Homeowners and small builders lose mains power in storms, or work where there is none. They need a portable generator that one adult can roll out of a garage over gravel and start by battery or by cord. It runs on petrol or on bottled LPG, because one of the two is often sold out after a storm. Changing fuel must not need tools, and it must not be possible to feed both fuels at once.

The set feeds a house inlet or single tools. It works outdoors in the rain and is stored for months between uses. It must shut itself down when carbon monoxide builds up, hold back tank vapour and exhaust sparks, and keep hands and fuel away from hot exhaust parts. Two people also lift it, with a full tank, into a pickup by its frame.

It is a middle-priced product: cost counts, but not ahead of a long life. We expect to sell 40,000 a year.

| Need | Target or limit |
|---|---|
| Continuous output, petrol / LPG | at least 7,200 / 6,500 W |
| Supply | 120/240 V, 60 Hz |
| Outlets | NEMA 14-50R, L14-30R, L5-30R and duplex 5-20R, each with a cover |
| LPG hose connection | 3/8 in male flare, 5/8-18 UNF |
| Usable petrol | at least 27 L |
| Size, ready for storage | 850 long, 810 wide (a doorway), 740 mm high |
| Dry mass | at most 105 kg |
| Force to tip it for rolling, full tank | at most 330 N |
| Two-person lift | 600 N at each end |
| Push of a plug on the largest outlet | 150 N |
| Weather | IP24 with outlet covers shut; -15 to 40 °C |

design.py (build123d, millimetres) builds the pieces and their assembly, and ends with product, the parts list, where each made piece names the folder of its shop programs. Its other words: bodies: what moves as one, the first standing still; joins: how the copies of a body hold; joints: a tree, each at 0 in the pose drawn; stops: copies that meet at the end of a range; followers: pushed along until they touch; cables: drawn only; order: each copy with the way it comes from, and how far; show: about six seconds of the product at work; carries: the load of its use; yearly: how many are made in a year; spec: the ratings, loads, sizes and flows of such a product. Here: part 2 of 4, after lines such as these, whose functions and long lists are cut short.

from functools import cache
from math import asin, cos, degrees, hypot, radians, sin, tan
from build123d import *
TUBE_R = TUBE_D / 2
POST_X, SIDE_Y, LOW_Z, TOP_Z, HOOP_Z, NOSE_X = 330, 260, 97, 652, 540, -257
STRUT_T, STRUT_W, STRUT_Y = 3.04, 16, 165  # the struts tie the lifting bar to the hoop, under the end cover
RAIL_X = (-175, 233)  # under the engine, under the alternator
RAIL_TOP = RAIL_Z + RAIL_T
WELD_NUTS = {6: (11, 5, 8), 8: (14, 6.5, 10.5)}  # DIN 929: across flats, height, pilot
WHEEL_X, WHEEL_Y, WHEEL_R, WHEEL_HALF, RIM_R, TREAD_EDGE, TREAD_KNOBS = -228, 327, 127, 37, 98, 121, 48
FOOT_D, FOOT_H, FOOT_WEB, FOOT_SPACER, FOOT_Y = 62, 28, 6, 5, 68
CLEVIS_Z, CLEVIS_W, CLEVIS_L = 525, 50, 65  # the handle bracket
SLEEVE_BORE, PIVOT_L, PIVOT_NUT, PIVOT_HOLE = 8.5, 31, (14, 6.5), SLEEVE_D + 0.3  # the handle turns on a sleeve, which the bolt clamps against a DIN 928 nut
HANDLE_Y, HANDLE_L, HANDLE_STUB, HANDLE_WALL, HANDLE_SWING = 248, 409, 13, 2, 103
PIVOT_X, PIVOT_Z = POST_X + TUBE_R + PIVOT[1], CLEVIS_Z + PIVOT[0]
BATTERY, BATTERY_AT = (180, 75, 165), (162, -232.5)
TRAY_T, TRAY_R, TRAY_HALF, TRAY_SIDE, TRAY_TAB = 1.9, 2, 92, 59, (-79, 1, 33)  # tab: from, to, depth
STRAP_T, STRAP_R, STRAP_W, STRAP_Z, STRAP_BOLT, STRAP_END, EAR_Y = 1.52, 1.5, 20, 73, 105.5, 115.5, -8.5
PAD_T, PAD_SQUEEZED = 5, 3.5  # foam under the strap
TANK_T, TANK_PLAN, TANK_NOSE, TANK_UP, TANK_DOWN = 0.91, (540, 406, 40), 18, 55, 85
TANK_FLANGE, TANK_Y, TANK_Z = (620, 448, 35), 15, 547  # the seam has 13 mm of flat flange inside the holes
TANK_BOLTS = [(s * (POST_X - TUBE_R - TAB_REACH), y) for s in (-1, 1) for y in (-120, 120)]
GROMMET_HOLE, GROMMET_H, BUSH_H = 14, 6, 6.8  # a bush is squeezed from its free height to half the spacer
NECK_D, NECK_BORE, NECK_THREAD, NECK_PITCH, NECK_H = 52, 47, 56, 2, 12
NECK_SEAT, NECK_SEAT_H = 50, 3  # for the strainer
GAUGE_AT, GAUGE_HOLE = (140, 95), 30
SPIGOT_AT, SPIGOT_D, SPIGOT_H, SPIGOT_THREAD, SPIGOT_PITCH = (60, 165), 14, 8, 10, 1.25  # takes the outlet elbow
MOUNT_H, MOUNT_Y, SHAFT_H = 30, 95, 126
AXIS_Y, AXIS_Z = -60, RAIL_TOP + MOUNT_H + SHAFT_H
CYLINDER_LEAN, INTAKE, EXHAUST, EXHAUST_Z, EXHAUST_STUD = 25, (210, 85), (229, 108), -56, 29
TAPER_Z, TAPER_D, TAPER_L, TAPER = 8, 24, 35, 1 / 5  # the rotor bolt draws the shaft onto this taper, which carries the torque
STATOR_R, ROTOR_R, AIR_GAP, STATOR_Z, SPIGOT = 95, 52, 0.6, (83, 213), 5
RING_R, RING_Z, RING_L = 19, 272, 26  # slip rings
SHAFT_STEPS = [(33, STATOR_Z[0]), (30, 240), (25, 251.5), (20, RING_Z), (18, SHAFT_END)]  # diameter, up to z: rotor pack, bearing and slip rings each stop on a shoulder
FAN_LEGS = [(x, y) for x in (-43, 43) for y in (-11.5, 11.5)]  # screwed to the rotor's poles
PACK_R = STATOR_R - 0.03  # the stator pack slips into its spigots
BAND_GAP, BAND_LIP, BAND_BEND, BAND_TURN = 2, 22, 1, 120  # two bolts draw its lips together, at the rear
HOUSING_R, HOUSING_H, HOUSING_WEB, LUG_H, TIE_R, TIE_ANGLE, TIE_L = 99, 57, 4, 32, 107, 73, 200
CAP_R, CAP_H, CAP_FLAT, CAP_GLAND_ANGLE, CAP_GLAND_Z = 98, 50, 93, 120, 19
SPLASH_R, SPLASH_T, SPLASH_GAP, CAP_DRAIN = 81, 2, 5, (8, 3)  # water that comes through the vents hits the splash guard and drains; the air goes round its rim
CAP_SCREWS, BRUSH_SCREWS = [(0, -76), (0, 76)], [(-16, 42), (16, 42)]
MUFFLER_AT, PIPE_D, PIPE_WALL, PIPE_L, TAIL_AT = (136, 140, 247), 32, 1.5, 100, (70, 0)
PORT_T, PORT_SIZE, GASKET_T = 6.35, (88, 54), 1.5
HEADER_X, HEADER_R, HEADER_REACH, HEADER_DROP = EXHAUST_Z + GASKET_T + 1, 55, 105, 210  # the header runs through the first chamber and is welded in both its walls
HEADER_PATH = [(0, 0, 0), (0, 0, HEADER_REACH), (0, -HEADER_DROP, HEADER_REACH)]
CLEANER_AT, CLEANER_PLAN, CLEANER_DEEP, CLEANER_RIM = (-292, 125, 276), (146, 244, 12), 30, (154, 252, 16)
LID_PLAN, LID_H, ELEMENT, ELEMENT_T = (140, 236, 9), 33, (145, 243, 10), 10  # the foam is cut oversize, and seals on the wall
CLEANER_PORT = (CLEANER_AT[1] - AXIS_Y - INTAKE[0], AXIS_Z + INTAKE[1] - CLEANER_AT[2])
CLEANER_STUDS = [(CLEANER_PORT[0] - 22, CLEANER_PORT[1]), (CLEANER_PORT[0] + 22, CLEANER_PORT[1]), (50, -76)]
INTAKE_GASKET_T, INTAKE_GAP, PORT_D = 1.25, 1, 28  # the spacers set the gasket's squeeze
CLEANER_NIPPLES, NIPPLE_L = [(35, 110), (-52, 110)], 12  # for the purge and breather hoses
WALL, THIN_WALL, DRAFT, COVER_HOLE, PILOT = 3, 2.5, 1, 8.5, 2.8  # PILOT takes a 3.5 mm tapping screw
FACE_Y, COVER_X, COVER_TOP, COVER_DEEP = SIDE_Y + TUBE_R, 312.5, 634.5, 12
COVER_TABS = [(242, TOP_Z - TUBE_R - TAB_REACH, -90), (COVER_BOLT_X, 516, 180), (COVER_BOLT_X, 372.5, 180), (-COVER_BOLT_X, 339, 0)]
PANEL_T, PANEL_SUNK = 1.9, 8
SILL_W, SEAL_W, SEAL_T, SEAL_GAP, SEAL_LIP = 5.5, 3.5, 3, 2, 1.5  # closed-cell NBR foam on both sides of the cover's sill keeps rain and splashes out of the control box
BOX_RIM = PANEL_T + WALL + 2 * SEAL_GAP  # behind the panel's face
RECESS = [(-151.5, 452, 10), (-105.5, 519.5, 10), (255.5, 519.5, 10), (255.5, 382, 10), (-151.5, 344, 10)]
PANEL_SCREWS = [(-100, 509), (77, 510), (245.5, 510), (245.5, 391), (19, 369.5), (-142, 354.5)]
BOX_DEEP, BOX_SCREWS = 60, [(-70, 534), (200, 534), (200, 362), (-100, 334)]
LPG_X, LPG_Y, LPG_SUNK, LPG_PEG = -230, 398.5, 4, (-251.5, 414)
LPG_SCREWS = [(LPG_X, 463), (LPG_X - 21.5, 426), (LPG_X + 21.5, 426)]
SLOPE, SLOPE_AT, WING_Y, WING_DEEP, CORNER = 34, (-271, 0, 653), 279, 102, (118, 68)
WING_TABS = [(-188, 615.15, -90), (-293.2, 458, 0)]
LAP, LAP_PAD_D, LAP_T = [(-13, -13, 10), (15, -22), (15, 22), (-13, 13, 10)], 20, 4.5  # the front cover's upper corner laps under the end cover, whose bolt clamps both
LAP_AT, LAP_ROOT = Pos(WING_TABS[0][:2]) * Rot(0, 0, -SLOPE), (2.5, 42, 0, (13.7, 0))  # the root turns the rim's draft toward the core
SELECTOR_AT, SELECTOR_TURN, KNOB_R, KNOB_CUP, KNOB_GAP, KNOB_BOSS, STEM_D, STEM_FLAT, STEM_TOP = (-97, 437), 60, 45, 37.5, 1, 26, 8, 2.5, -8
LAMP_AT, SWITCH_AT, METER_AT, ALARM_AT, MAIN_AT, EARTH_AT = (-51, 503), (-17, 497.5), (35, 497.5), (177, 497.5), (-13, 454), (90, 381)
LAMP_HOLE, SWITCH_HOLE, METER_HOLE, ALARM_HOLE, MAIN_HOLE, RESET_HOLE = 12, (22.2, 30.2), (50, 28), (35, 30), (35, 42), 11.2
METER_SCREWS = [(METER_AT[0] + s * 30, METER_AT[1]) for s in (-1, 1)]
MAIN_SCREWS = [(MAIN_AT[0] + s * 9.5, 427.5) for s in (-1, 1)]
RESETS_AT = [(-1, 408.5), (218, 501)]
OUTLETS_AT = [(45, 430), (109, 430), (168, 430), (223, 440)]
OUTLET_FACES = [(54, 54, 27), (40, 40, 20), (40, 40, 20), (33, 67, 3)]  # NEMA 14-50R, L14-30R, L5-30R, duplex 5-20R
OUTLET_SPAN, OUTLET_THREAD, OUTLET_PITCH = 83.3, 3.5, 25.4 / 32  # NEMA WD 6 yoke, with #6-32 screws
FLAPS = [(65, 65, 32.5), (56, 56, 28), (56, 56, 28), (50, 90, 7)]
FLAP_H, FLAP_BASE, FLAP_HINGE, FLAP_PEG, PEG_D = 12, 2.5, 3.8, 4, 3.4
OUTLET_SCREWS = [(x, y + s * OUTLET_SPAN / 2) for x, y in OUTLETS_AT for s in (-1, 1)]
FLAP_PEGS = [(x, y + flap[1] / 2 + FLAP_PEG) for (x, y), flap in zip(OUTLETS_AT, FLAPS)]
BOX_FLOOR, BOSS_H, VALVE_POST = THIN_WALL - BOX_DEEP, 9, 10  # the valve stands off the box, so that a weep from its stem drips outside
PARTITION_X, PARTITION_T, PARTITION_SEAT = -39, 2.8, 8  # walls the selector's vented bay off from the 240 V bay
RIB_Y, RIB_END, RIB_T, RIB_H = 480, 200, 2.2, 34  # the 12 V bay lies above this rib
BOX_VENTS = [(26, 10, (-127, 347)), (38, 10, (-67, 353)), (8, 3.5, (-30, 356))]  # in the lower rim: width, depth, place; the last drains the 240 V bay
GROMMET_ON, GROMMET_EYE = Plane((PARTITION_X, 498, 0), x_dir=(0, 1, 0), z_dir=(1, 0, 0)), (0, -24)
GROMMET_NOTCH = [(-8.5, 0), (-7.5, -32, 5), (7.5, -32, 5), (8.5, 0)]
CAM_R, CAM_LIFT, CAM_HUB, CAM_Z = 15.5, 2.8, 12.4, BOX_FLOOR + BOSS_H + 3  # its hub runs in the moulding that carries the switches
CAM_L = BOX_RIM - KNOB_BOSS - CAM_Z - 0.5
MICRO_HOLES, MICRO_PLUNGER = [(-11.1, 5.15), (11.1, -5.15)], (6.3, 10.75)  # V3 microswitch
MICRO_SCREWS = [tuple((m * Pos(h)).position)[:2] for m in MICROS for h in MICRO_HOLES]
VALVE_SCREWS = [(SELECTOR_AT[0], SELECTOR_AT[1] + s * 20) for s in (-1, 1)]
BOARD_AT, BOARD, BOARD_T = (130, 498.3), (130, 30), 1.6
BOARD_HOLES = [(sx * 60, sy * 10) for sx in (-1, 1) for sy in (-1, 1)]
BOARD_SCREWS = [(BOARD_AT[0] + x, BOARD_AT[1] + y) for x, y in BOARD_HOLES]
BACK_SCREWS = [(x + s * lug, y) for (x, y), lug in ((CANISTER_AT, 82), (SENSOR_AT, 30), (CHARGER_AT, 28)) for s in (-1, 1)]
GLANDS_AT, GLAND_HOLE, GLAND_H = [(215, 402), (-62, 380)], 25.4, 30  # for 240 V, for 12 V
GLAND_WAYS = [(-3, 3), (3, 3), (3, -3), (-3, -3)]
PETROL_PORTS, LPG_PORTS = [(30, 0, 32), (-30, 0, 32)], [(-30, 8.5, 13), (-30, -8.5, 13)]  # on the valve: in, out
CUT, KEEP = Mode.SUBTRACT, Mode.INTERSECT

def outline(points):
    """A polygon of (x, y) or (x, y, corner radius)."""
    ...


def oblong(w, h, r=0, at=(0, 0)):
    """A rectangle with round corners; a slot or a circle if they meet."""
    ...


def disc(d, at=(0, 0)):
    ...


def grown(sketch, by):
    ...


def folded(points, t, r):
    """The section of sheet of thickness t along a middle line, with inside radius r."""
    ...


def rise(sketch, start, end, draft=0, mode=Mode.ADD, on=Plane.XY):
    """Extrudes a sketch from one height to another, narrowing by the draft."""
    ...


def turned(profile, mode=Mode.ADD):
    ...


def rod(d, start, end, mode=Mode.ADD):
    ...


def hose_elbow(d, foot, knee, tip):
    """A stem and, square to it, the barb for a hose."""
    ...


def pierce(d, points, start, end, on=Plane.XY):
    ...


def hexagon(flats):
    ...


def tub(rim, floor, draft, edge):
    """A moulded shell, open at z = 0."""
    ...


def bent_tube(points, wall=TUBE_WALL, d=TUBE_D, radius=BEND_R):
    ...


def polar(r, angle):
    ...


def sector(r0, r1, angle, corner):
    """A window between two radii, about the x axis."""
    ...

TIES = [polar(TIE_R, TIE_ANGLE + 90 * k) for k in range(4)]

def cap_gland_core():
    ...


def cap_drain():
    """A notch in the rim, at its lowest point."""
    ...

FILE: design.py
def make_end_cap():
    with BuildSketch() as rim:
        Circle(CAP_R)
        add(Rot(0, 0, CAP_GLAND_ANGLE) * oblong(20, CAP_R, at=(CAP_FLAT + 10, 0)), mode=CUT)
        fillet(rim.vertices().sort_by(Axis.Y)[-2:], 25)
    with BuildPart() as cap:
        add(tub(rim.sketch, CAP_H, 2, 14))
        for at in CAP_SCREWS:
            rise(disc(17, at), CAP_H - 1, SPLASH_T, DRAFT)
            rise(disc(12.5, at), CAP_H + 2, SPLASH_T + THIN_WALL, DRAFT, CUT)
        pierce(3.8, CAP_SCREWS, SPLASH_T, SPLASH_T + THIN_WALL)
        for y in range(-55, 56, 10):  # vents, and a rib over each
            length = round(1.9 * (78**2 - (abs(y) + 5) ** 2) ** 0.5)
            rise(oblong(length, 4.5, 2.25, (0, y)), CAP_H, CAP_H - THIN_WALL, 3, CUT)
            rise(oblong(length, 2, 1, (0, y + 5)), CAP_H, CAP_H + 2, 3)
        add([cap_gland_core(), cap_drain()], mode=CUT)
    return cap.part


def make_splash_guard():
    top = CAP_H - THIN_WALL - SPLASH_GAP
    under = top - SPLASH_T
    with BuildPart() as guard:
        turned([(0, top + 2.5), (13, top + 2.5), (18, top), (SPLASH_R, top), (SPLASH_R, under), (17.5, under), (12.5, under + 2.5), (0, under + 2.5)])  # domed over the rotor bolt
        for at in CAP_SCREWS:  # the cap's wells nest in these, and its screws hold both
            rise(disc(17.4 + 2 * SPLASH_T, at), top, 0, DRAFT)
            rise(disc(17.4, at), top, SPLASH_T, DRAFT, CUT)
        pierce(3.8, CAP_SCREWS, 0, SPLASH_T)
    return guard.part


# ---------------------------------------------------------------- air cleaner
def latch_beads(side):
    for s in (-1, 1):
        rise(oblong(44, 1, at=(0, s * (CLEANER_RIM[1] - 1) / 2)), side * WALL, side * (WALL + 0.8))


def make_air_cleaner_base():
    floor = THIN_WALL - CLEANER_DEEP
    with BuildPart() as base:
        add(tub(oblong(*CLEANER_PLAN), -CLEANER_DEEP, DRAFT, 4))
        rise(oblong(*CLEANER_RIM) - grown(oblong(*CLEANER_PLAN), -1), -WALL, 0)
        latch_beads(-1)
        with BuildSketch(Plane.XY.offset(floor)):
            with Locations((35, 72), (35, 98), *[(x, y) for x in (-35, 35) for y in (-105, -45, -15, 15, 42)]):
                SlotOverall(50, 1.8)
            with Locations(*[Pos(CLEANER_PORT) * Rot(0, 0, s * angle) * Pos(24, 0) for angle in (45, 90, 135) for s in (-1, 1)]):
                SlotOverall(17, 1.8)
        extrude(amount=-2 * ELEMENT_T - floor, taper=DRAFT)  # the element lies on these ribs, which hold it off the port
        pierce(PORT_D, [CLEANER_PORT], -CLEANER_DEEP, floor)
        rise(disc(16, CLEANER_STUDS[2]), -CLEANER_DEEP, -CLEANER_DEEP - INTAKE_GAP)
        pierce(9.3, CLEANER_STUDS, -CLEANER_DEEP - INTAKE_GAP, floor)
        for at in CLEANER_NIPPLES:
            rise(disc(9.6, at), -CLEANER_DEEP, -CLEANER_DEEP - NIPPLE_L, DRAFT)
            rise(disc(6, at), -CLEANER_DEEP - NIPPLE_L, floor, DRAFT, CUT)
    return base.part


def make_air_cleaner_lid():
    snorkel = oblong(40, 78, 5, (69, -77))
    with BuildPart() as room:
        rise(grown(oblong(*LID_PLAN), -THIN_WALL), 0, LID_H - THIN_WALL, DRAFT)
        chamfer(room.edges().group_by(Axis.Z)[-1], 3.5)
        rise(grown(snorkel, -THIN_WALL), 0, 24 - THIN_WALL, DRAFT)
    with BuildPart() as lid:
        rise(oblong(*LID_PLAN), 0, LID_H, DRAFT)
        chamfer(lid.edges().group_by(Axis.Z)[-1], 5)
        rise(snorkel, 0, 24, DRAFT)
        rise(oblong(*CLEANER_RIM), 0, WALL)
        latch_beads(1)
        add(room.part, mode=CUT)
        lip = grown(oblong(*CLEANER_PLAN), -THIN_WALL - 0.3)  # locates the lid and squeezes the rim of the foam
        rise(lip - grown(lip, -2) - snorkel, 0, -3, DRAFT)
        for y in (-70, 0, 70):  # hold the foam down
            rise(oblong(70, 1.5, 0.75, (0, y)), LID_H - THIN_WALL, 0, 0.5)
        for k in range(3):
            x, knee = 9 * k, 6 * k - 32
            rise(folded([(x, 110), (x, knee), (62, knee - 1.2 * (62 - x))], 3, 10), LID_H, LID_H + 1.2)
    return lid.part


def make_air_cleaner_element():
    with BuildPart() as element:
        rise(oblong(*ELEMENT), 0, ELEMENT_T)
    return element.part


# ---------------------------------------------------------------- covers
RECESS_FLOOR = -PANEL_SUNK - PANEL_T
SEAL_BED = RECESS_FLOOR - SEAL_GAP


def seal_windows():
    """The selector's bay, and the electrical bay."""
    return grown(outline(RECESS), -SEAL_W) - oblong(SEAL_W, 200, at=(PARTITION_X, SELECTOR_AT[1]))


def make_front_cover():
    notch = outline([(-122, 665), (-105.5, 596, 30), (181, 596, 30), (198, 665)])
    edge = outline([(-COVER_X, 305.5), (-138, 305.5), (COVER_X, 347.5), (COVER_X, COVER_TOP, 62.5), (-159.5, COVER_TOP), (-296.5, 432, 3), (-COVER_X, 432)]) - grown(notch, -14.3)
    with BuildPart() as scoop:
        rise(outline([(168, 549, 10), (180, 586, 10), (270, 586), (270, 549)]), 0, -8, 45)
        split(bisect_by=Plane((251, 0, 0), z_dir=(-0.1, 0, 1)))
    with BuildPart() as relief:  # the show face, on a deep slab
        rise(oblong(800, 500, at=(0, 470)), -30, 0)
        rise(grown(outline(RECESS), -RECESS_FLOOR), 0, RECESS_FLOOR, 45, CUT)
        rise(outline([(LPG_X, 491, 14), (LPG_X + 34, 430, 8), (LPG_X + 34, 376.5, 7), (LPG_X - 34, 376.5, 7), (LPG_X - 34, 430, 8)]), 0, -LPG_SUNK, 45, CUT)
        rise(notch, 0, -8, 62, CUT)
        rise(outline([(-380, 320), (-139, 320, 200), (380, 368.5), (380, 260), (-380, 260)]), 0, -8, 62, CUT)
        add(scoop.part, mode=CUT)
    with BuildPart() as room:
        rise(grown(edge, -WALL), -COVER_DEEP - 3, 0, DRAFT)
        add(relief.part.moved(Pos(0, 0, -WALL)), mode=KEEP)
    with BuildPart() as cover:
        rise(edge, -COVER_DEEP, 0, DRAFT)
        rise(grown(outline(RECESS), 5), -COVER_DEEP - 2, -COVER_DEEP)
        add(relief.part, mode=KEEP)
        rise(oblong(68, 2.6, 1.3, (210, 567.5)), -8, -1, DRAFT)
        add(room.part, mode=CUT)
        rise(grown(outline(RECESS), THIN_WALL), RECESS_FLOOR, SEAL_BED - WALL - SEAL_LIP, DRAFT)
        rise(outline(RECESS) - seal_windows(), RECESS_FLOOR, SEAL_BED, mode=CUT)  # the panel bears on the sill, beside its seal's groove
        rise(outline(RECESS), SEAL_BED - WALL - SEAL_LIP, SEAL_BED - WALL, mode=CUT)  # the box's seal lies in this bed; bosses set its squeeze
        window = grown(outline(RECESS), -SILL_W) - [disc(15, at) for at in PANEL_SCREWS] - oblong(PARTITION_SEAT, 200, at=(PARTITION_X, SELECTOR_AT[1]))
        rise(window, SEAL_BED - WALL, RECESS_FLOOR, mode=CUT)
        for at in PANEL_SCREWS:
            rise(disc(7.5, at), SEAL_BED - WALL, RECESS_FLOOR - 13, DRAFT)
        pierce(PILOT, PANEL_SCREWS, RECESS_FLOOR - 13, RECESS_FLOOR)
        for at in BOX_SCREWS:
            rise(disc(7, at), -WALL, -PANEL_SUNK - BOX_RIM, DRAFT)
            rise(disc(PILOT + 0.1, at), -PANEL_SUNK - BOX_RIM, -2.2, 0.5, CUT)
        for x, y, _ in COVER_TABS:
            rise(disc(22, (x, y)), -WALL, -COVER_DEEP, DRAFT)
            rise(disc(18, (x, y)), 0, WALL - COVER_DEEP, DRAFT, CUT)
            pierce(COVER_HOLE, [(x, y)], -COVER_DEEP, 0)
        rise(LAP_AT * outline(LAP), -WALL, 0, DRAFT)
        rise(LAP_AT * oblong(*LAP_ROOT), -WALL, -COVER_DEEP, DRAFT)
        rise(disc(LAP_PAD_D), 0, LAP_T, on=Plane(FRONT.inverse() * WING_FACES[0]))
        pierce(COVER_HOLE, [WING_TABS[0][:2]], -COVER_DEEP, WALL)
        for d, points in ((5.5, LPG_SCREWS), (27, [(LPG_X, LPG_Y)]), (3.5, [LPG_PEG])):
            pierce(d, points, -COVER_DEEP, 0)
    return cover.part


NOSE = Plane(SLOPE_AT, x_dir=(0, -1, 0), z_dir=(-cos(radians(SLOPE)), 0, sin(radians(SLOPE))))  # the end cover's sloping face

NOSE_SIDE = Plane(NOSE.location.inverse() * Plane.XZ.location)  # the product's side view, as the end cover sees it
WING_LEAN = WING_DEEP - CORNER[1]
SCOOP_ON = Plane((214, 0, -8), x_dir=(0.72, 0, -0.7), z_dir=(0.7, 0, 0.72))
SCOOP_RIB, WING_FOOT, NOTCH_LIP = (-266, 592), (-313.5, 433), 10
HAND_NOTCH = [(-187, 30), (-133, -45, 12), (133, -45, 12), (187, 30)]


def wing_plane(side, x, z, turn=0):
    """On the inside of a wing of the end cover (side -1: the front one), at the product's x and z; its normal points inward."""
    at = NOSE.to_local_coords(Vector(x, 0, z))
    lateral = WING_Y - WALL - (WING_DEEP + at.Z) * tan(radians(DRAFT))
    inward = Vector(side * cos(radians(DRAFT)), 0, -sin(radians(DRAFT)))
    along = NOSE.to_local_coords(NOSE.origin + Vector(polar(1, turn)[0], 0, polar(1, turn)[1]))
    return Plane((-side * lateral, at.Y, at.Z), x_dir=along - inward * along.dot(inward), z_dir=inward)


def nose_form(inset):
    """The solid under the end cover's outside (inset 0) or inside: a flat face between two elliptical corners and two wings."""
    wing = WING_Y - WING_LEAN * tan(radians(DRAFT))
    with BuildPart() as form:
        with BuildSketch(Plane.XZ):
            with BuildLine():
                corner = EllipticalCenterArc((wing - CORNER[0], -CORNER[1]), CORNER[0] - inset, CORNER[1] - inset, start_angle=0, arc_size=90)
                Polyline(corner @ 1, (0, -inset), (0, -WING_DEEP), (WING_Y - inset, -WING_DEEP), corner @ 0)
            make_face()
            mirror(about=Plane.YZ)
        extrude(amount=240, both=True)
    return form.part


def nose_scoop(grow):
    """The pocket in one corner; grown by the wall, it is what stands out inside."""
    with BuildPart() as scoop:
        floor = outline([(-6, -24), (55, -6, 6), (55, -73, 6), (-6, -112)])
        rise(grown(floor, 21.4 + 1.4 * grow), 20, -grow, 47, on=SCOOP_ON)
    return scoop.part


def make_end_cover():
    side_view = [(-283, 651), (-259, 639.5, 60), (-232, 636.5, 150), (-140, 635.5), (-140, WING_FOOT[1]), WING_FOOT, (WING_FOOT[0], 462, 30), (-322.5, 482, 30), (-324, 551, 20), (-342, 564.5), (-342, 651)]
    with BuildPart() as room:
        add(nose_form(WALL))
        add([nose_scoop(WALL), mirror(nose_scoop(WALL), Plane.YZ, mode=Mode.PRIVATE)], mode=CUT)
        rise(grown(outline(HAND_NOTCH), THIN_WALL) & oblong(400, 100, at=(0, -66)), 0, -NOTCH_LIP, DRAFT, CUT)
    with BuildPart() as cover:
        add(nose_form(0))
        add([nose_scoop(0), mirror(nose_scoop(0), Plane.YZ, mode=Mode.PRIVATE)], mode=CUT)
        with BuildPart(mode=Mode.PRIVATE) as rib:
            rise(oblong(62, 3, at=SCOOP_RIB), 215, WING_Y, 0.7, on=NOSE_SIDE)
            add(nose_form(1), mode=KEEP)
            mirror(about=Plane.YZ)
        add(rib.part)
        add(room.part, mode=CUT)
        rise(outline(HAND_NOTCH), 0, -WING_DEEP / 2, DRAFT, CUT)
        rise(outline(side_view), -WING_Y - 1, WING_Y + 1, mode=KEEP, on=NOSE_SIDE)
        for side in (-1, 1):
            for x, z, _ in WING_TABS:
                pierce(COVER_HOLE, [(0, 0)], -2 * WALL, WALL, wing_plane(side, x, z))
    return cover.part


# ---------------------------------------------------------------- control panel
PANEL_ROUNDS = [(2 * KNOB_CUP + 1.5, [SELECTOR_AT]), (LAMP_HOLE, [LAMP_AT]), (RESET_HOLE, RESETS_AT), (6.6, [EARTH_AT]), (4, PANEL_SCREWS),
                (OUTLET_THREAD + 0.2, OUTLET_SCREWS), (3.4, MAIN_SCREWS), (PEG_D, FLAP_PEGS), (2.3, METER_SCREWS)]
PANEL_WINDOWS = [(*SWITCH_HOLE, 0.6, SWITCH_AT), (*METER_HOLE, 1, METER_AT), (*ALARM_HOLE, 1, ALARM_AT), (*MAIN_HOLE, 3, MAIN_AT),
                 *[(w + 0.5, h + 0.5, r + 0.25, at) for (w, h, r), at in zip(OUTLET_FACES, OUTLETS_AT)]]

def make_control_panel():
    with BuildPart() as panel:
        with BuildSketch():
            add(grown(outline(RECESS), -0.6))
            for d, points in PANEL_ROUNDS:
                with Locations(*points):
                    Circle(d / 2, mode=CUT)
            add([oblong(*window) for window in PANEL_WINDOWS], mode=CUT)
        extrude(amount=PANEL_T)
    return panel.part


def make_panel_seal():
    with BuildPart() as seal:
        rise(outline(RECESS) - seal_windows(), 0, SEAL_T)
    return seal.part


def box_vents():
    with BuildPart() as vents:
        for width, deep, at in BOX_VENTS:
            rise(oblong(width, 14, at=at), 0, -deep, 3)
    return vents.solids()


def make_control_box():
    with BuildPart() as walls:
        rise(oblong(PARTITION_T, 200, at=(PARTITION_X, SELECTOR_AT[1])), BOX_FLOOR, 0, 0.5)
        rise(folded([(PARTITION_X, RIB_Y), (RIB_END, RIB_Y), (RIB_END, RIB_Y + 50)], RIB_T, 2), BOX_FLOOR, BOX_FLOOR + RIB_H, 0.5)
        rise(outline(GROMMET_NOTCH), -PARTITION_T, PARTITION_T, mode=CUT, on=GROMMET_ON)
        rise(grown(outline(RECESS), -1), 0, BOX_FLOOR, 1.5, KEEP)
    with BuildPart() as box:
        add([tub(outline(RECESS), -BOX_DEEP, 1.5, 4), walls.part])
        add(box_vents(), mode=CUT)
        for x, y in BOX_SCREWS:
            rise(oblong(16, 34, 8, (x, y + (9 if y < SELECTOR_AT[1] else -9))) - grown(outline(RECESS), -1), -WALL, 0)
        pierce(4, BOX_SCREWS, -WALL, 0)
        for at in BACK_SCREWS + BOARD_SCREWS + MICRO_SCREWS:
            rise(disc(7, at), BOX_FLOOR, BOX_FLOOR + BOSS_H, DRAFT)
        for at in VALVE_SCREWS:
            rise(disc(8, at), -BOX_DEEP, -BOX_DEEP - VALVE_POST, DRAFT)
        rise(disc(CAM_HUB + 5, SELECTOR_AT), BOX_FLOOR, CAM_Z - 0.5, DRAFT)
        rise(disc(CAM_HUB + 0.35, SELECTOR_AT), CAM_Z, BOX_FLOOR, 0.5, CUT)
        pierce(PILOT, VALVE_SCREWS, -BOX_DEEP - VALVE_POST, BOX_FLOOR - 1.5)
        pierce(PILOT, BACK_SCREWS, -BOX_DEEP, BOX_FLOOR + BOSS_H)
        pierce(2.3, BOARD_SCREWS + MICRO_SCREWS, BOX_FLOOR - 0.5, BOX_FLOOR + BOSS_H)
        pierce(STEM_D + 1, [SELECTOR_AT], -BOX_DEEP, BOX_FLOOR)
        pierce(GLAND_HOLE, GLANDS_AT, -BOX_DEEP, BOX_FLOOR)
    return box.part


def stem_section(play=0):
    """The valve's 8 mm stem with its flat."""
    return disc(STEM_D + play) - oblong(STEM_D, STEM_D, at=(0, -STEM_FLAT - (play + STEM_D) / 2))


def make_selector_knob():
    face = KNOB_GAP + THIN_WALL
    with BuildSketch() as hollows:  # the fingers go in on both sides of the bar
        Circle(KNOB_CUP - THIN_WALL)
        Polygon((-8, 50), (-8, -14), (-40, -48), (40, -48), (8, -14), (8, 50), align=None, mode=CUT)
        fillet(hollows.vertices(), 2)
    with BuildPart() as knob:
        rise(disc(2 * KNOB_R), KNOB_GAP, face)
        chamfer(knob.edges().sort_by(Axis.Z)[-1], 1)
        rise(disc(14.4), KNOB_GAP, -KNOB_BOSS, 0.5)
        for hollow in hollows.faces():
            rise(grown(hollow, THIN_WALL), KNOB_GAP, -12 - THIN_WALL, DRAFT)
            rise(hollow, face, -12, DRAFT, CUT)
        rise(disc(9), face, STEM_TOP + THIN_WALL, DRAFT, CUT)
        rise(stem_section(0.42), -KNOB_BOSS, STEM_TOP, 0.55, CUT)
        Hole(2.25)
    return knob.part


def make_selector_cam():
    with BuildPart() as cam:
        with BuildSketch():
            with BuildLine():
                CenterArc((0, 0), CAM_R, 0, 360)
                CenterArc((0, CAM_R + CAM_LIFT - 10), 10, 0, 360)
            make_hull()
        extrude(amount=4)
        rise(disc(STEM_D + 5.5), 4, CAM_L, 0.5)  # reaches up to the knob, which keeps it on its shoulder
        rise(disc(CAM_HUB) - disc(STEM_D + 0.6), -6, 0)
        rise(disc(STEM_D + 1.2), CAM_L, 6, 0.5, CUT)
        rise(stem_section(0.15), 0, 6, mode=CUT)
    return cam.part


def outlet_cover(k):
    """A cup that grips the outlet's face, on a strap with a barbed peg; the lower tab is pulled to open it."""
    (w, h, r), face = FLAPS[k], oblong(*OUTLET_FACES[k])
    flap, reach = oblong(w, h, r), h / 2
    if w != h:  # the duplex cover's corners are cut
        corner = [(w / 2, reach - r), (w / 2 - r, reach)]
        flap = outline([(sx * x, sy * y, 4) for sx, sy in ((1, 1), (-1, 1), (-1, -1), (1, -1)) for x, y in corner[:: sx * sy]])
    with BuildPart() as cover:
        rise(flap, 0, FLAP_H, 6)
        fillet(cover.edges().group_by(Axis.Z)[-1], 2)
        if w == h:  # a round one has an eight-sided base
            rise(outline([polar((reach + 0.1) / cos(radians(22.5)), 22.5 + 45 * n) for n in range(8)]), 0, FLAP_BASE, 6)
        rise(oblong(16, 9, 1, (0, -reach - 2)), 6, 8.5)
        for y in (2.5, 5):
            rise(oblong(14, 1.2, 0.6, (0, -reach - y)), 8.5, 9.3)
        rise(oblong(16, 4.6, 1, (0, reach + FLAP_PEG)), 0, FLAP_HINGE + 0.4, 2)
        rise(oblong(14, 5, at=(0, reach)), FLAP_HINGE - 0.4, FLAP_HINGE + 0.4)
        rise(grown(face, -0.5), 0, FLAP_H - 2, 0.5, CUT)
        if FLAPS[k][0] - OUTLET_FACES[k][0] > 14:  # cored out between rim and gripping ring
            rise(grown(flap, -2) - grown(face, 1.6), 0, FLAP_H - 2, 3, CUT)
        if h > OUTLET_SPAN:  # room for the heads of the outlet's screws
            pierce(7, [(0, s * OUTLET_SPAN / 2) for s in (-1, 1)], 0, FLAP_HINGE - 0.4)
        rise(disc(38) - disc(34), FLAP_H, FLAP_H + 0.6)
        with Locations((0, reach + FLAP_PEG)):
            add(peg())
    return cover.part


def peg():
    with BuildPart() as barb:
        turned([(0, 0), (PEG_D / 2, 0), (PEG_D / 2, -PANEL_T), (PEG_D / 2 + 0.6, -PANEL_T), (1, -PANEL_T - 3), (0, -PANEL_T - 3)])
    return barb.part


def make_large_outlet_cover():
    return outlet_cover(0)


def make_outlet_cover():
    return outlet_cover(1)


def make_duplex_cover():
    return outlet_cover(3)


def boot_form(inset):
    r = 40 - inset
    with BuildPart() as barrel:  # the arc of the toggle, with a blend on each side
        turned([(0, -20), (r - 4, -20), (r, -10), (r, 10), (r - 4, 20), (0, 20)])
    with BuildPart() as form:
        rise(grown(oblong(*MAIN_HOLE, 4), -0.1 - inset), -1, 18, 4)
        add(Pos(0, 0, -23) * Rot(0, 90, 0) * barrel.part, mode=KEEP)
    return form.part


def make_breaker_boot():
    with BuildPart() as boot:
        add(boot_form(0))
        rise(grown(oblong(*MAIN_HOLE, 4), 1.3), -1, 0.25)  # squeezed between breaker and panel
        add(boot_form(1.2), mode=CUT)
    return boot.part


def make_inlet_cap():
    with BuildPart() as cap:
        turned([(7.8, 0), (10, 0), (9.6, 17, 2), (0, 17), (0, 15), (7.7, 15)])  # grips the 5/8-18 flare fitting
        rise(oblong(6, 10, 3, (0, -11)) - disc(17), 0, 2)
        pierce(2, [(0, -13)], 0, 2)
    return cap.part


def make_control_board():
    with BuildPart() as board:
        rise(oblong(*BOARD), 0, BOARD_T)
        pierce(3.2, BOARD_HOLES, 0, BOARD_T)
    return board.part


# ---------------------------------------------------------------- bought units
CYLINDER = Plane((0, 0, -116), x_dir=(0, 0, 1), z_dir=(*polar(1, CYLINDER_LEAN), 0))
FILLER = Plane((-126, -60, -32), x_dir=(0, 0, 1), z_dir=(-0.66, 0.75, 0))
STARTER = Plane((*polar(97, 120), -310), x_dir=(*polar(1, 210), 0), z_dir=(*polar(0.5, 120), -0.87))
EARTH_BOSSES = [Plane((*polar(117, a), 53), x_dir=(0, 0, 1), z_dir=(*polar(1, a), 0)) for a in (120, 100)]  # for the protective earth, for the 12 V return
CLEANER_Z = CLEANER_AT[0] + CLEANER_DEEP
CARB_Z = CLEANER_Z + INTAKE_GAP
CARB_STUDS = [(CLEANER_AT[1] - AXIS_Y - x, CLEANER_AT[2] - AXIS_Z + y) for x, y in CLEANER_STUDS]
PETROL_BARB = [(INTAKE[0] - 15 - s * cos(radians(35)), 114 + s * sin(radians(35)), -226) for s in (0, 26)]  # on the carburettor: root, tip
GAS_ELBOW = [(INTAKE[0] + 6, INTAKE[1] + 17, -241), (INTAKE[0] + 6, 140, -241), (INTAKE[0] - 18, 140, -241)]  # on the carburettor: foot, knee, tip
REGULATOR_ELBOW = [(LPG_X + x, 428, -z) for x, z in ((0, 50), (0, 83), (22, 83))]
PURGE_BARB = [(-60, 0, 50), (-60, 0, 70)]  # on the canister
PORT_STUDS = [(EXHAUST[0], EXHAUST[1] + s * EXHAUST_STUD) for s in (-1, 1)]


def make_engine():
    with BuildPart() as engine:
        rise(oblong(225, 220, 45, (-2, -5)), -180, -62)  # crankcase
        rise(oblong(233, 228, 49, (-2, -5)), -62, -50)
        rise(oblong(220, 215, 60, (-2, -5)), -50, -7, 8)
        for y in (-75, -25, 30, 75):
            rod(17, (-113, y, -75), (-113, y, -40))
        rod(20, (-110, -22, -117), (-124, -22, -117))
        rod(9, (-114, -22, -117), (-124, -22, -117), CUT)
        for w, h, at, out in ((33, 21, (-88, -24), 121), (26, 9, (-141, -22), 119), (15, 22, (-168, -12), 123), (110, 3, (-120, 4), 118), (18, 22, (-106, 18), 122)):
            rise(oblong(w, h, 1, at), 105, out, on=Plane((0, 0, 0), x_dir=(0, 0, 1), z_dir=(-1, 0, 0)))
        rise(disc(33), -72, 0, on=FILLER)
        for s in (-1, 1):
            rise(oblong(50, 28, 4, (s * MOUNT_Y, 14 - SHAFT_H)), RAIL_X[0] - 22, -62)
            rod(8, (s * MOUNT_Y, -SHAFT_H, RAIL_X[0]), (s * MOUNT_Y, 26 - SHAFT_H, RAIL_X[0]), CUT)
        turned([(0, -7), (110, -7), (110, 44), (103, 46), (103, 60), (99, 60), (99, STATOR_Z[0]), (STATOR_R, STATOR_Z[0]), (STATOR_R, STATOR_Z[0] - SPIGOT), (93, STATOR_Z[0] - SPIGOT), (93, 0), (0, 0)])
        for at in TIES:
            rise(disc(19, at), 36, 62)
        pierce(6, TIES, 40, 62)
        pierce(25.2, [(0, 0)], -31, 0)
        for boss in EARTH_BOSSES:
            rise(disc(15), -18, 0, on=boss)
            pierce(6, [(0, 0)], -14, 0, boss)
        for angle in (280, 315, 15, 45):  # the alternator's air leaves here
            for z in (4, 15, 26):
                rise(Rot(0, 0, angle) * oblong(30, 36, at=(102, 0)), z, z + 7, mode=CUT)
        rise(disc(104), 90, 215, on=CYLINDER)
        for z in range(130, 215, 12):
            rise(oblong(112, 124, 20), z, z + 3, on=CYLINDER)
        rise(oblong(112, 116, 12), 215, 282, on=CYLINDER)
        rise(oblong(90, 84, 20), 282, 304, 8, on=CYLINDER)
        rise(oblong(PORT_SIZE[1], PORT_SIZE[0], 22, EXHAUST), -70, EXHAUST_Z)
        pierce(29, [EXHAUST], -100, EXHAUST_Z)
        for at in PORT_STUDS:
            rise(disc(8, at), EXHAUST_Z, EXHAUST_Z + 19)
        rise(disc(42, INTAKE), CARB_Z, -170)  # carburettor, bowl, solenoid and choke lever
        rise(oblong(62, 38, 19, INTAKE), CARB_Z, CARB_Z + 7)
        pierce(PORT_D, [INTAKE], CARB_Z, -200)
        rod(50, (INTAKE[0], 68, -222), (INTAKE[0], 25, -222))
        rod(22, (INTAKE[0], 25, -222), (INTAKE[0], -10, -222))
        rod(16, (INTAKE[0] - 15, 100, -226), (INTAKE[0] - 15, 120, -226))
        rod(7, *PETROL_BARB)
        hose_elbow(8, *GAS_ELBOW)
        rise(folded([(-235, 103), (-250, 118), (-266, 156), (-292, 156)], 5, 3), -205, -187, on=Plane((0, 0, 0), x_dir=(0, 0, 1), z_dir=(-1, 0, 0)))
        for at in CARB_STUDS[:2]:
            rise(disc(6, at), CLEANER_Z - 9.5, CARB_Z)
    return engine.part


def make_engine_covers():
    with BuildPart() as covers:
        turned([(0, -320), (36, -320), (37, -318), (85, -313, 10), (99, -299, 10), (101, -269), (112, -268), (112, CARB_Z), (135, CARB_Z, 20), (135, -180), (0, -180)])
        with BuildSketch(Plane.XY.offset(-322)), PolarLocations(62, 28):
            SlotOverall(38, 5)
        extrude(amount=16, mode=CUT)
        for angle in range(150, 440, 15):
            rise(Rot(0, 0, angle) * oblong(14, 7, at=(101, 0)), -294, -275, mode=CUT)
        rise(disc(24), -22, 0, on=STARTER)
        rise(disc(12.2), -12, 0, mode=CUT, on=STARTER)
        rise(oblong(70, 140, 15, (-100, 0)), 0, 170, on=CYLINDER)
        rise(disc(64, (-45, 139)), -200, -75)  # starter motor
        rise(oblong(44, 18, 9, (CARB_STUDS[2][0] - 13, CARB_STUDS[2][1])), CARB_Z, -235)
        rise(disc(6, CARB_STUDS[2]), CLEANER_Z - 9.5, CARB_Z)
        for s in (-1, 1):
            rise(oblong(54, 40, at=(s * MOUNT_Y, 9 - SHAFT_H)), RAIL_X[0] - 23, -179, mode=CUT)
    return covers.part


def make_intake_gasket():
    with BuildPart() as gasket:
        rise(oblong(62, 38, 19, INTAKE) - disc(PORT_D, INTAKE) - [disc(9.3, at) for at in CARB_STUDS[:2]], CLEANER_Z, CLEANER_Z + INTAKE_GASKET_T)
    return gasket.part


def make_header_wrap():  # its turns and its wire ties are left out
    with BuildPart() as wrap:
        add(bent_tube(HEADER_PATH, 4, PIPE_D + 8, HEADER_R))
        rise(oblong(60, 60, at=(0, -6)), 35, 130, mode=KEEP)
    return wrap.part


def make_crankshaft():
    end = TAPER_Z + TAPER_L
    with BuildPart() as shaft:
        turned([(0, -30), (12.5, -30), (12.5, TAPER_Z - 2), (TAPER_D / 2, TAPER_Z), ((TAPER_D - TAPER * TAPER_L) / 2, end), (5, end), (5, 11), (0, 11)])
    return shaft.part


def make_starter_grip():
    with BuildPart() as grip:
        rise(disc(12), -12, 0)
        rise(disc(18), 0, 10)
        with BuildSketch(Plane.XY.offset(8)):
            Ellipse(58, 14)
        extrude(amount=15)
        fillet(grip.edges().group_by(Axis.Z)[-1], 3)
    return grip.part


def make_dipstick():
    with BuildPart() as cap:
        rise(disc(38), 0, 9)
        rise(oblong(6, 34, 2), 9, 26, 3)
    return cap.part


def make_rotor():
    z0, z1 = STATOR_Z
    with BuildPart() as rotor:
        rise(disc(2 * ROTOR_R) & oblong(2 * ROTOR_R, 80), z0, z1)  # two poles
        for s in (-1, 1):
            rise(oblong(18, 70, 6, (s * 26, 0)), z0 - 20, z1 + 20)
        pierce(5, FAN_LEGS, z0, z0 + 16)
        Hole(SHAFT_STEPS[1][0] / 2 - 0.02)  # pressed on the knurl
    return rotor.part


def make_stator():
    z0, z1 = STATOR_Z[0] - SPIGOT, STATOR_Z[1] + SPIGOT
    with BuildPart() as stator:
        turned([(ROTOR_R + AIR_GAP, z0), (58, z0), (58, z0 - 28, 10), (86, z0 - 28, 10), (86, z0), (PACK_R, z0), (PACK_R, z1), (86, z1), (86, z1 + 28, 10), (58, z1 + 28, 10), (58, z1), (ROTOR_R + AIR_GAP, z1)])
    return stator.part

def make_brush_set():
    top = STATOR_Z[1] + HOUSING_H
    with BuildPart() as holder:
        rise(oblong(44, 10, 5, (0, BRUSH_SCREWS[0][1])), top, top + WALL)
        rise(oblong(16, 26, 2, (0, RING_R + 15)), top, RING_Z + RING_L)
        for z in (RING_Z + 4, RING_Z + 16):
            rise(oblong(5, 2, at=(0, RING_R + 1)), z, z + 6)
        pierce(3.8, BRUSH_SCREWS, top, top + WALL)
    return holder.part


def lugged(body, height, screws):
    """A potted or boxed unit on two lugs."""
    (x0, y0), (x1, y1) = screws
    with BuildPart() as unit:
        rise(oblong(abs(x1 - x0) + 11, abs(y1 - y0) + 11, 5.5), 0, WALL)
        rise(oblong(*body, 3), 0, height)
        pierce(3.8, [(s * (x1 - x0) / 2, s * (y1 - y0) / 2) for s in (-1, 1)], 0, WALL)
    return unit.part


def make_canister():
    with BuildPart() as canister:
        add(lugged((140, 24), 10, BACK_SCREWS[:2]))
        rod(54, (-70, 0, 28), (70, 0, 28))
        rod(9, *PURGE_BARB)
    return canister.part


def make_mount_plate():
    with BuildPart() as plate:
        turned([(0, 2), (19.7, 2), (19.7, 0), (4, 0), (4, -22), (3, -23), (0, -23)])
    return plate.part


def make_mount_rubber():
    with BuildPart() as rubber:
        rise(disc(40), 2, MOUNT_H - 2)
    return rubber.part


def make_battery():
    w, d, h = BATTERY
    with BuildPart() as battery:
        rise(oblong(w, d, 3), 0, 134)
        fillet(battery.edges().group_by(Axis.Z)[0], 2.5)
        rise(oblong(w + 1, d + 0.5, 3, (0, -0.25)), 134, 143)
        rise(oblong(w - 6, d - 6, 1), 143, h)
        for s in (-1, 1):
            rise(oblong(50, 30, at=(s * 66, -24)), 151, h, mode=CUT)
            rise(oblong(3, 13, at=(s * 70, -22)), 151, h - 1)
        pierce(5.5, [(-22, 158)], -w, w, Plane.YZ)
    return battery.part


def make_fuel_cap():
    with BuildPart() as cap:
        turned([(NECK_THREAD / 2, -8), (35, -8), (35, 10), (32, 16), (0, 17), (0, 0), (NECK_THREAD / 2, 0)])
        with PolarLocations(38, 12):
            Cylinder(4.5, 40, mode=CUT)
    return cap.part


def make_fuel_gauge():  # its float and seal are left out
    with BuildPart() as gauge:
        rise(oblong(102, 48, 16), 0, 23, 15)
        rise(oblong(60, 18, 4), 22, 23, mode=CUT)
        turned([(0, 0), (GAUGE_HOLE / 2, 0), (GAUGE_HOLE / 2, -TANK_T), (GAUGE_HOLE / 2 + 0.5, -TANK_T), (GAUGE_HOLE / 2 - 2, -12), (0, -12)])
    return gauge.part


def make_fuel_strainer():  # the mesh in its windows is left out
    r = NECK_BORE / 2 - 0.3
    with BuildPart() as basket:
        turned([(r - 1.5, 2), (NECK_SEAT / 2 - 0.3, 2), (NECK_SEAT / 2 - 0.3, 0), (r, 0), (r - 2, -60), (0, -60), (0, -58.5), (r - 3.5, -58.5)])
        for plane in (Plane.XZ, Plane.YZ):
            rise(oblong(22, 26, 2, (0, -42)), -r, r, mode=CUT, on=plane)
    return basket.part


ELBOW_BARB = (-28, 0, 16)


def make_fuel_elbow():  # the mesh on its standpipe is left out
    x, _, z = ELBOW_BARB
    with BuildPart() as elbow:
        rise(disc(8.4), -45, -10)
        rise(disc(SPIGOT_THREAD), -10, 0)
        rise(hexagon(14), 0, 6)
        rise(disc(12), 6, z + 6)
        rod(7, (0, 0, z), ELBOW_BARB)  # for 1/4 in hose
        rod(4.5, (0, 0, -44), (0, 0, z + 2.5), CUT)
        rod(4.5, (0, 0, z), ELBOW_BARB, CUT)
        rise(oblong(4.4, 28, 1, (0, -28)), -5, 5, mode=CUT, on=Plane.XZ)
    return elbow.part

def make_partition_grommet():
    with BuildPart() as grommet:
        rise(outline(GROMMET_NOTCH), -1, 1)
        for s in (-1, 1):
            rise(oblong(22, 35, 2, (0, -17.5)), s, 3 * s)
        pierce(10, [GROMMET_EYE], -3, 3)
    return grommet.part


def make_tank_bush():
    with BuildPart() as bush:
        turned([(4.5, 0), (GROMMET_HOLE / 2, 0), (GROMMET_HOLE / 2, TANK_T), (9, TANK_T), (9, BUSH_H), (4.5, BUSH_H)])
    return bush.part


def make_gland():  # body, four-way seal and dome nut are drawn as one
    with BuildPart() as gland:
        rise(hexagon(30), 0, 19)
        rise(disc(28.8), 19, GLAND_H, 20)
        rise(disc(25), -9, 0)
        pierce(5.2, GLAND_WAYS, -9, GLAND_H)
    return gland.part


def make_gland_nut():
    with BuildPart() as nut:
        rise(hexagon(32) - disc(25), 0, 6)
    return nut.part


def make_strap_pad():
    with BuildPart() as pad:
        rise(oblong(STRAP_W, 2 * TRAY_HALF - 8), -PAD_T, 0)
    return pad.part


def make_fuse_holder():
    with BuildPart() as holder:
        rise(oblong(28, 13, 3), -18, 18)
    return holder.part


def make_spark_arrester():  # its screen and band clip are left out
    with BuildPart() as arrester:
        turned([(PIPE_D / 2, -12), (PIPE_D / 2 + 2, -12), (PIPE_D / 2 + 2, 0), (PIPE_D / 2 + 1, 12), (0, 12), (0, 11), (PIPE_D / 2, 11)])
        pierce(8, [(0, 0), *[polar(10.5, a) for a in range(0, 360, 60)]], 11, 12)
    return arrester.part


def make_lid_latch():  # its over-centre lever is drawn in one with its hooks
    with BuildPart() as latch:
        rise(folded([(-3, -WALL - 0.3), (0.8, -WALL - 2.3), (0.8, WALL + 2.3), (-3, WALL - 0.05), (-3, 9), (6, 14), (4, 30)], 0.8, 0.3), -20, 20, on=Plane.YZ)
        rise(oblong(32, 14, 3, (0, 21)), -10, 10, mode=CUT, on=Plane.XZ)
    return latch.part


def outlet(k, slots):
    w, h, r = OUTLET_FACES[k]
    with BuildPart() as socket:
        rise(oblong(w, h, r), -PANEL_T, 5)
        rise(oblong(w + 6, h + 4, r + 2), -38, -PANEL_T)
        rise(oblong(20, OUTLET_SPAN + 9, 3), -PANEL_T - 4, -PANEL_T)
        pierce(OUTLET_THREAD, [(0, s * OUTLET_SPAN / 2) for s in (-1, 1)], -9, 0)
        pierce(6, [(0, FLAPS[k][1] / 2 + FLAP_PEG)], -9, 0)
        for slot in slots:
            rise(slot, -14, 5, mode=CUT)
    return socket.part


def make_range_outlet():
    return outlet(0, [oblong(3, 11, at=(-11.1, 0)), oblong(3, 11, at=(11.1, 0)), oblong(3, 10, at=(0, -13)), disc(7, (0, 14))])


def make_locking_outlet(poles):
    return outlet(1, [Rot(0, 0, k * 360 / poles) * sector(11, 13.5, 42, 0.4) for k in range(poles)])


def make_duplex_outlet():
    blades = [oblong(2, 8, at=(x, y + 3)) for x in (-6.35, 6.35) for y in (-19.5, 19.5)]
    return outlet(3, [*blades, disc(5.2, (0, -27.5)), disc(5.2, (0, 11.5))])


def snapped(bezel, high, hole, deep):
    """A unit that snaps into the panel: its bezel in front, and two barbs behind."""
    w, h = hole[0] - 0.3, hole[1] - 0.3
    rise(bezel, 0, high, 10)
    rise(oblong(w, h, min(w, h) / 2 if w == h else 1), -deep, 0)
    rise(outline([(-h / 2 - 0.7, -PANEL_T), (h / 2 + 0.7, -PANEL_T), (h / 2 - 0.5, -7), (0.5 - h / 2, -7)]), -2, 2, on=Plane.YZ)


def make_engine_switch():
    with BuildPart() as switch:
        snapped(oblong(29, 35, 1), 3, SWITCH_HOLE, 22)
        rise(oblong(20, 27), -6, 3, mode=CUT)
        rod(3, (-10, 0, 0), (10, 0, 0))
    return switch.part


def make_rocker():
    with BuildPart() as rocker:
        rise(outline([(-12.5, -3), (12.5, -3), (12.5, 6.5), (0, 5), (-12.5, 6.5)]), -9.8, 9.8, on=Plane.YZ)
        rod(3.1, (-10, 0, 0), (10, 0, 0), CUT)
    return rocker.part


def make_lamp():
    with BuildPart() as lamp:
        snapped(disc(15), 4, (LAMP_HOLE, LAMP_HOLE), 22)
    return lamp.part


def make_alarm_lamp():
    with BuildPart() as lamp:
        snapped(oblong(41, 37, 1), 2, ALARM_HOLE, 18)
        rise(oblong(28, 16, 1), 2, 6, 5)
    return lamp.part


def make_meter():
    with BuildPart() as meter:
        rise(oblong(69, 36, 10), 0, WALL, 10)
        rise(oblong(47, 27, 1), WALL, 4)
        rise(oblong(24, 15, at=(-3, 0)), 3, 4, mode=CUT)
        rise(disc(6, (14.5, 0)), 4, 5.5)
        rise(grown(oblong(*METER_HOLE, 1.5), -0.3), -28, 0)
        pierce(3.2, [(x - METER_AT[0], 0) for x, _ in METER_SCREWS], 0, WALL)
    return meter.part


def make_main_breaker():  # its toggle is drawn fixed, at on
    lug = MAIN_SCREWS[0][1] - MAIN_AT[1]
    with BuildPart() as breaker:
        rise(oblong(38, 46, 2), -46, -1)
        rise(oblong(28, 8, 1, (0, lug)), -8, 0)
        rise(oblong(26, 7, 2, (0, 6)), -1, 11)
        pierce(3, [(x - MAIN_AT[0], lug) for x, _ in MAIN_SCREWS], -8, 0)
    return breaker.part


def make_reset_breaker():
    with BuildPart() as breaker:
        rise(oblong(22, 15, 1), -32, 0)
        rise(disc(11), 0, 8)
        rise(disc(6), 8, 12)
    return breaker.part


def make_reset_boot():
    with BuildPart() as boot:
        turned([(5.5, 0), (9.5, 0), (9.5, 3), (7.2, 3.5), (7, 13, 2), (0, 13), (0, 12), (5.5, 12)])
    return boot.part


def make_fuel_valve():
    with BuildPart() as valve:
        add(lugged((26, 27), 40, VALVE_SCREWS))
        for x, y, z in PETROL_PORTS + LPG_PORTS:
            rod(8, (0, y, z), (x, y, z))
        pierce(STEM_D + 0.1, [(0, 0)], 0, 22)
    return valve.part


def make_valve_stem():
    top = STEM_TOP + BOX_RIM  # from the box's rim
    with BuildPart() as stem:
        rise(disc(STEM_D), -BOX_DEEP - VALVE_POST - 21.9, CAM_Z)
        rise(disc(16), -BOX_DEEP - VALVE_POST / 2 - 1, -BOX_DEEP - VALVE_POST / 2)  # drip ring
        rise(stem_section(), CAM_Z, top)
        pierce(4, [(0, 0)], top - 12, top)
    return stem.part


def make_microswitch():
    with BuildPart() as switch:
        rise(oblong(27.8, 15.9, 1), 0, 10.3)
        pierce(3.1, MICRO_HOLES, 0, 10.3)
        rod(3.4, (MICRO_PLUNGER[0], 2, 5.15), (MICRO_PLUNGER[0], 8, 5.15), CUT)
        for w, h, at in ((0.5, 9, (-9, -11.45)), (9, 0.5, (17.4, 4.5)), (9, 0.5, (17.4, -1.5))):
            rise(oblong(w, h, at=at), 2.75, 7.55)
    return switch.part


def make_plunger():
    with BuildPart() as plunger:
        rod(3.2, (MICRO_PLUNGER[0], MICRO_PLUNGER[1] - 6, 5.15), (*MICRO_PLUNGER, 5.15))
        fillet(plunger.edges().group_by(Axis.Y)[-1], 1)
    return plunger.part


def make_lpg_regulator():
    seat = -LPG_SUNK - WALL
    with BuildPart() as regulator:
        rise(disc(92, (LPG_X, 428)), seat - 12, seat - 45)
        for at in LPG_SCREWS:
            rise(disc(12, at), seat - 12, seat)
        pierce(5, LPG_SCREWS, seat - 11, seat)
        rise(disc(26, (LPG_X, LPG_Y)), seat - 12, 0)
        rise(disc(15.9, (LPG_X, LPG_Y)), 0, 12)  # 3/8 in male flare, 45 degrees, 5/8-18 UNF
        rise(disc(14, (LPG_X, LPG_Y)), 12, 15, 45)
        pierce(7, [(LPG_X, LPG_Y)], -20, 15)
        hose_elbow(8, *REGULATOR_ELBOW)
    return regulator.part


# ---------------------------------------------------------------- fasteners
FLANGED = {6: (10, 14.2, 6.6, 1), 8: (13, 17.9, 8.1, 1.25), 10: (15, 21.8, 9.2, 1.5)}  # across flats, flange, head, pitch
PAN_HEADS = {2.9: (5.5, 2.4), 3: (5.6, 2.4), 3.5: (6.6, 2.9), 4: (8, 3.1), 5: (9.5, 3.7)}


def flanged_head(d, height):
    flats, flange = FLANGED[d][:2]
    rise(hexagon(flats), 0, height)
    turned([(0, 0), (flange / 2, 0), (flange / 2, 1.1), (flats / 2 - 0.1, 2), (0, 2)])


@cache
def make_bolt(d, length):
    with BuildPart() as bolt:
        flanged_head(d, FLANGED[d][2])
        turned([(0, 0), (d / 2, 0), (d / 2, 1 - length), (d / 2 - 0.7, -length), (0, -length)])
    return bolt.part


@cache
def make_nut(d):
    with BuildPart() as nut:
        flanged_head(d, d)
        Hole(d / 2)
    return nut.part


@cache
def make_weld_nut(d):
    flats, height, pilot = WELD_NUTS[d]
    with BuildPart() as nut:
        rise(hexagon(flats), 0, height)
        rise(disc(pilot), -0.8, 0)
        Hole(d / 2)
    return nut.part


@cache
def make_screw(d, length):
    head, high = PAN_HEADS[d]
    tip = [(d / 2, 0.4 - length), (d / 2 - 0.4, -length)] if d % 1 == 0 else [(d / 2, 0.8 * d - length), (0.1 * d, -length)]
    with BuildPart() as screw:
        turned([(0, high), (0.33 * head, high), (head / 2, 0.55 * high), (head / 2, 0), (d / 2, 0), *tip, (0, -length)])
        rise(oblong(0.9 * d, 0.2 * d) + oblong(0.2 * d, 0.9 * d), 0.45 * high, high, mode=CUT)
    return screw.part


def make_pivot_nut():
    side, height = PIVOT_NUT
    with BuildPart() as nut:
        rise(oblong(side, side) - disc(8), 0, height)
    return nut.part


def make_outlet_screw():
    r = OUTLET_THREAD / 2
    with BuildPart() as screw:
        turned([(0, 3.2), (2.85, 2.4), (2.85, 0), (r, 0), (r, -7.5), (r - 0.4, -7.9), (0, -7.9)])
        rise(oblong(6, 1.1), 1.8, 3.2, mode=CUT)
    return screw.part


def make_r_clip():
    with BuildPart() as clip:
        with BuildLine() as wire:
            Line((17, 0), (-20.5, 0))
            arc = TangentArc((-20.5, 0), (-14.9, 8.1), tangent=(-1, 0))
            for end in ((-5.5, 4.8), (5.5, 4.8), (13, 4.8)):
                arc = TangentArc(arc @ 1, end, tangent=arc % 1)
        with BuildSketch(Plane.YZ.offset(17)):
            Circle(1.25)
        sweep(path=wire.line)
    return clip.part


# ---------------------------------------------------------------- where things stand
FLIP = Rot(180, 0, 0)
FRONT = Plane.XZ.offset(FACE_Y).location
PANEL = FRONT * Pos(0, 0, -PANEL_SUNK)
BEHIND = PANEL * Pos(0, 0, -PANEL_T)
BOX = PANEL * Pos(0, 0, -BOX_RIM)
AXIS = Pos(0, AXIS_Y, AXIS_Z) * Plane.YZ.location
WEB = AXIS * Pos(0, 0, STATOR_Z[1] + HOUSING_H)
CLEANER = Plane(CLEANER_AT, x_dir=(0, -1, 0), z_dir=(-1, 0, 0)).location
MUFFLER = Plane(MUFFLER_AT, x_dir=(1, 0, 0), z_dir=(0, 1, 0)).location
MUFFLER_SIDES = [MUFFLER, MUFFLER * Rot(0, 180, 0)]  # outer, inner
PORT = AXIS * Pos(*EXHAUST, EXHAUST_Z)
HEADER = AXIS * Pos(*EXHAUST, HEADER_X)
PORT_SIDE = Plane((EXHAUST_Z + GASKET_T + PORT_T, AXIS_Y + EXHAUST[0] + PORT_SIZE[1] / 2, AXIS_Z + EXHAUST[1]), x_dir=(1, 0, 0), z_dir=(0, 1, 0)).location  # the exhaust flange's outer edge
BAND = AXIS * Pos(0, 0, STATOR_Z[0] + 1) * Rot(0, 0, BAND_TURN)
TANK = Pos(0, TANK_Y, TANK_Z)
ELBOW = TANK * FLIP * Pos(*SPIGOT_AT, TANK_DOWN + TANK_T + SPIGOT_H)
TRAY = Pos(*BATTERY_AT, RAIL_TOP)
STRAP = TRAY * Plane((0, -BATTERY[1] / 2 - PAD_SQUEEZED, STRAP_Z), x_dir=(0, 0, 1), z_dir=(0, -1, 0)).location
HANDLE = Pos(PIVOT_X, 0, PIVOT_Z)
LEG = Pos(RAIL_X[1], 0, FOOT_H)
WHEELS = [Plane((WHEEL_X, s * WHEEL_Y, WHEEL_R), x_dir=(-s, 0, 0), z_dir=(0, s, 0)).location for s in (-1, 1)]
CLEVISES = [Plane((POST_X + TUBE_R, s * (HANDLE_Y + PIVOT_NUT[1] / 2), CLEVIS_Z), x_dir=(0, 0, 1), z_dir=(1, 0, 0)).location for s in (-1, 1)]
STRUTS = [Plane(((NOSE_X - POST_X) / 2, s * STRUT_Y - STRUT_T / 2, (TOP_Z + HOOP_Z) / 2), x_dir=(POST_X + NOSE_X, 0, TOP_Z - HOOP_Z), z_dir=(0, 1, 0)).location for s in (-1, 1)]
MOUNTS = [Pos(x, AXIS_Y + s * MOUNT_Y, RAIL_TOP) for x in RAIL_X for s in (-1, 1)]
COVER_SEATS = [FRONT * Pos(x, y, -COVER_DEEP) * Rot(0, 0, turn) * FLIP for x, y, turn in COVER_TABS]
TANK_SEATS = [TANK * Pos(x, y, -GROMMET_H) * Rot(0, 0, 180 * (x > 0)) * FLIP for x, y in TANK_BOLTS]
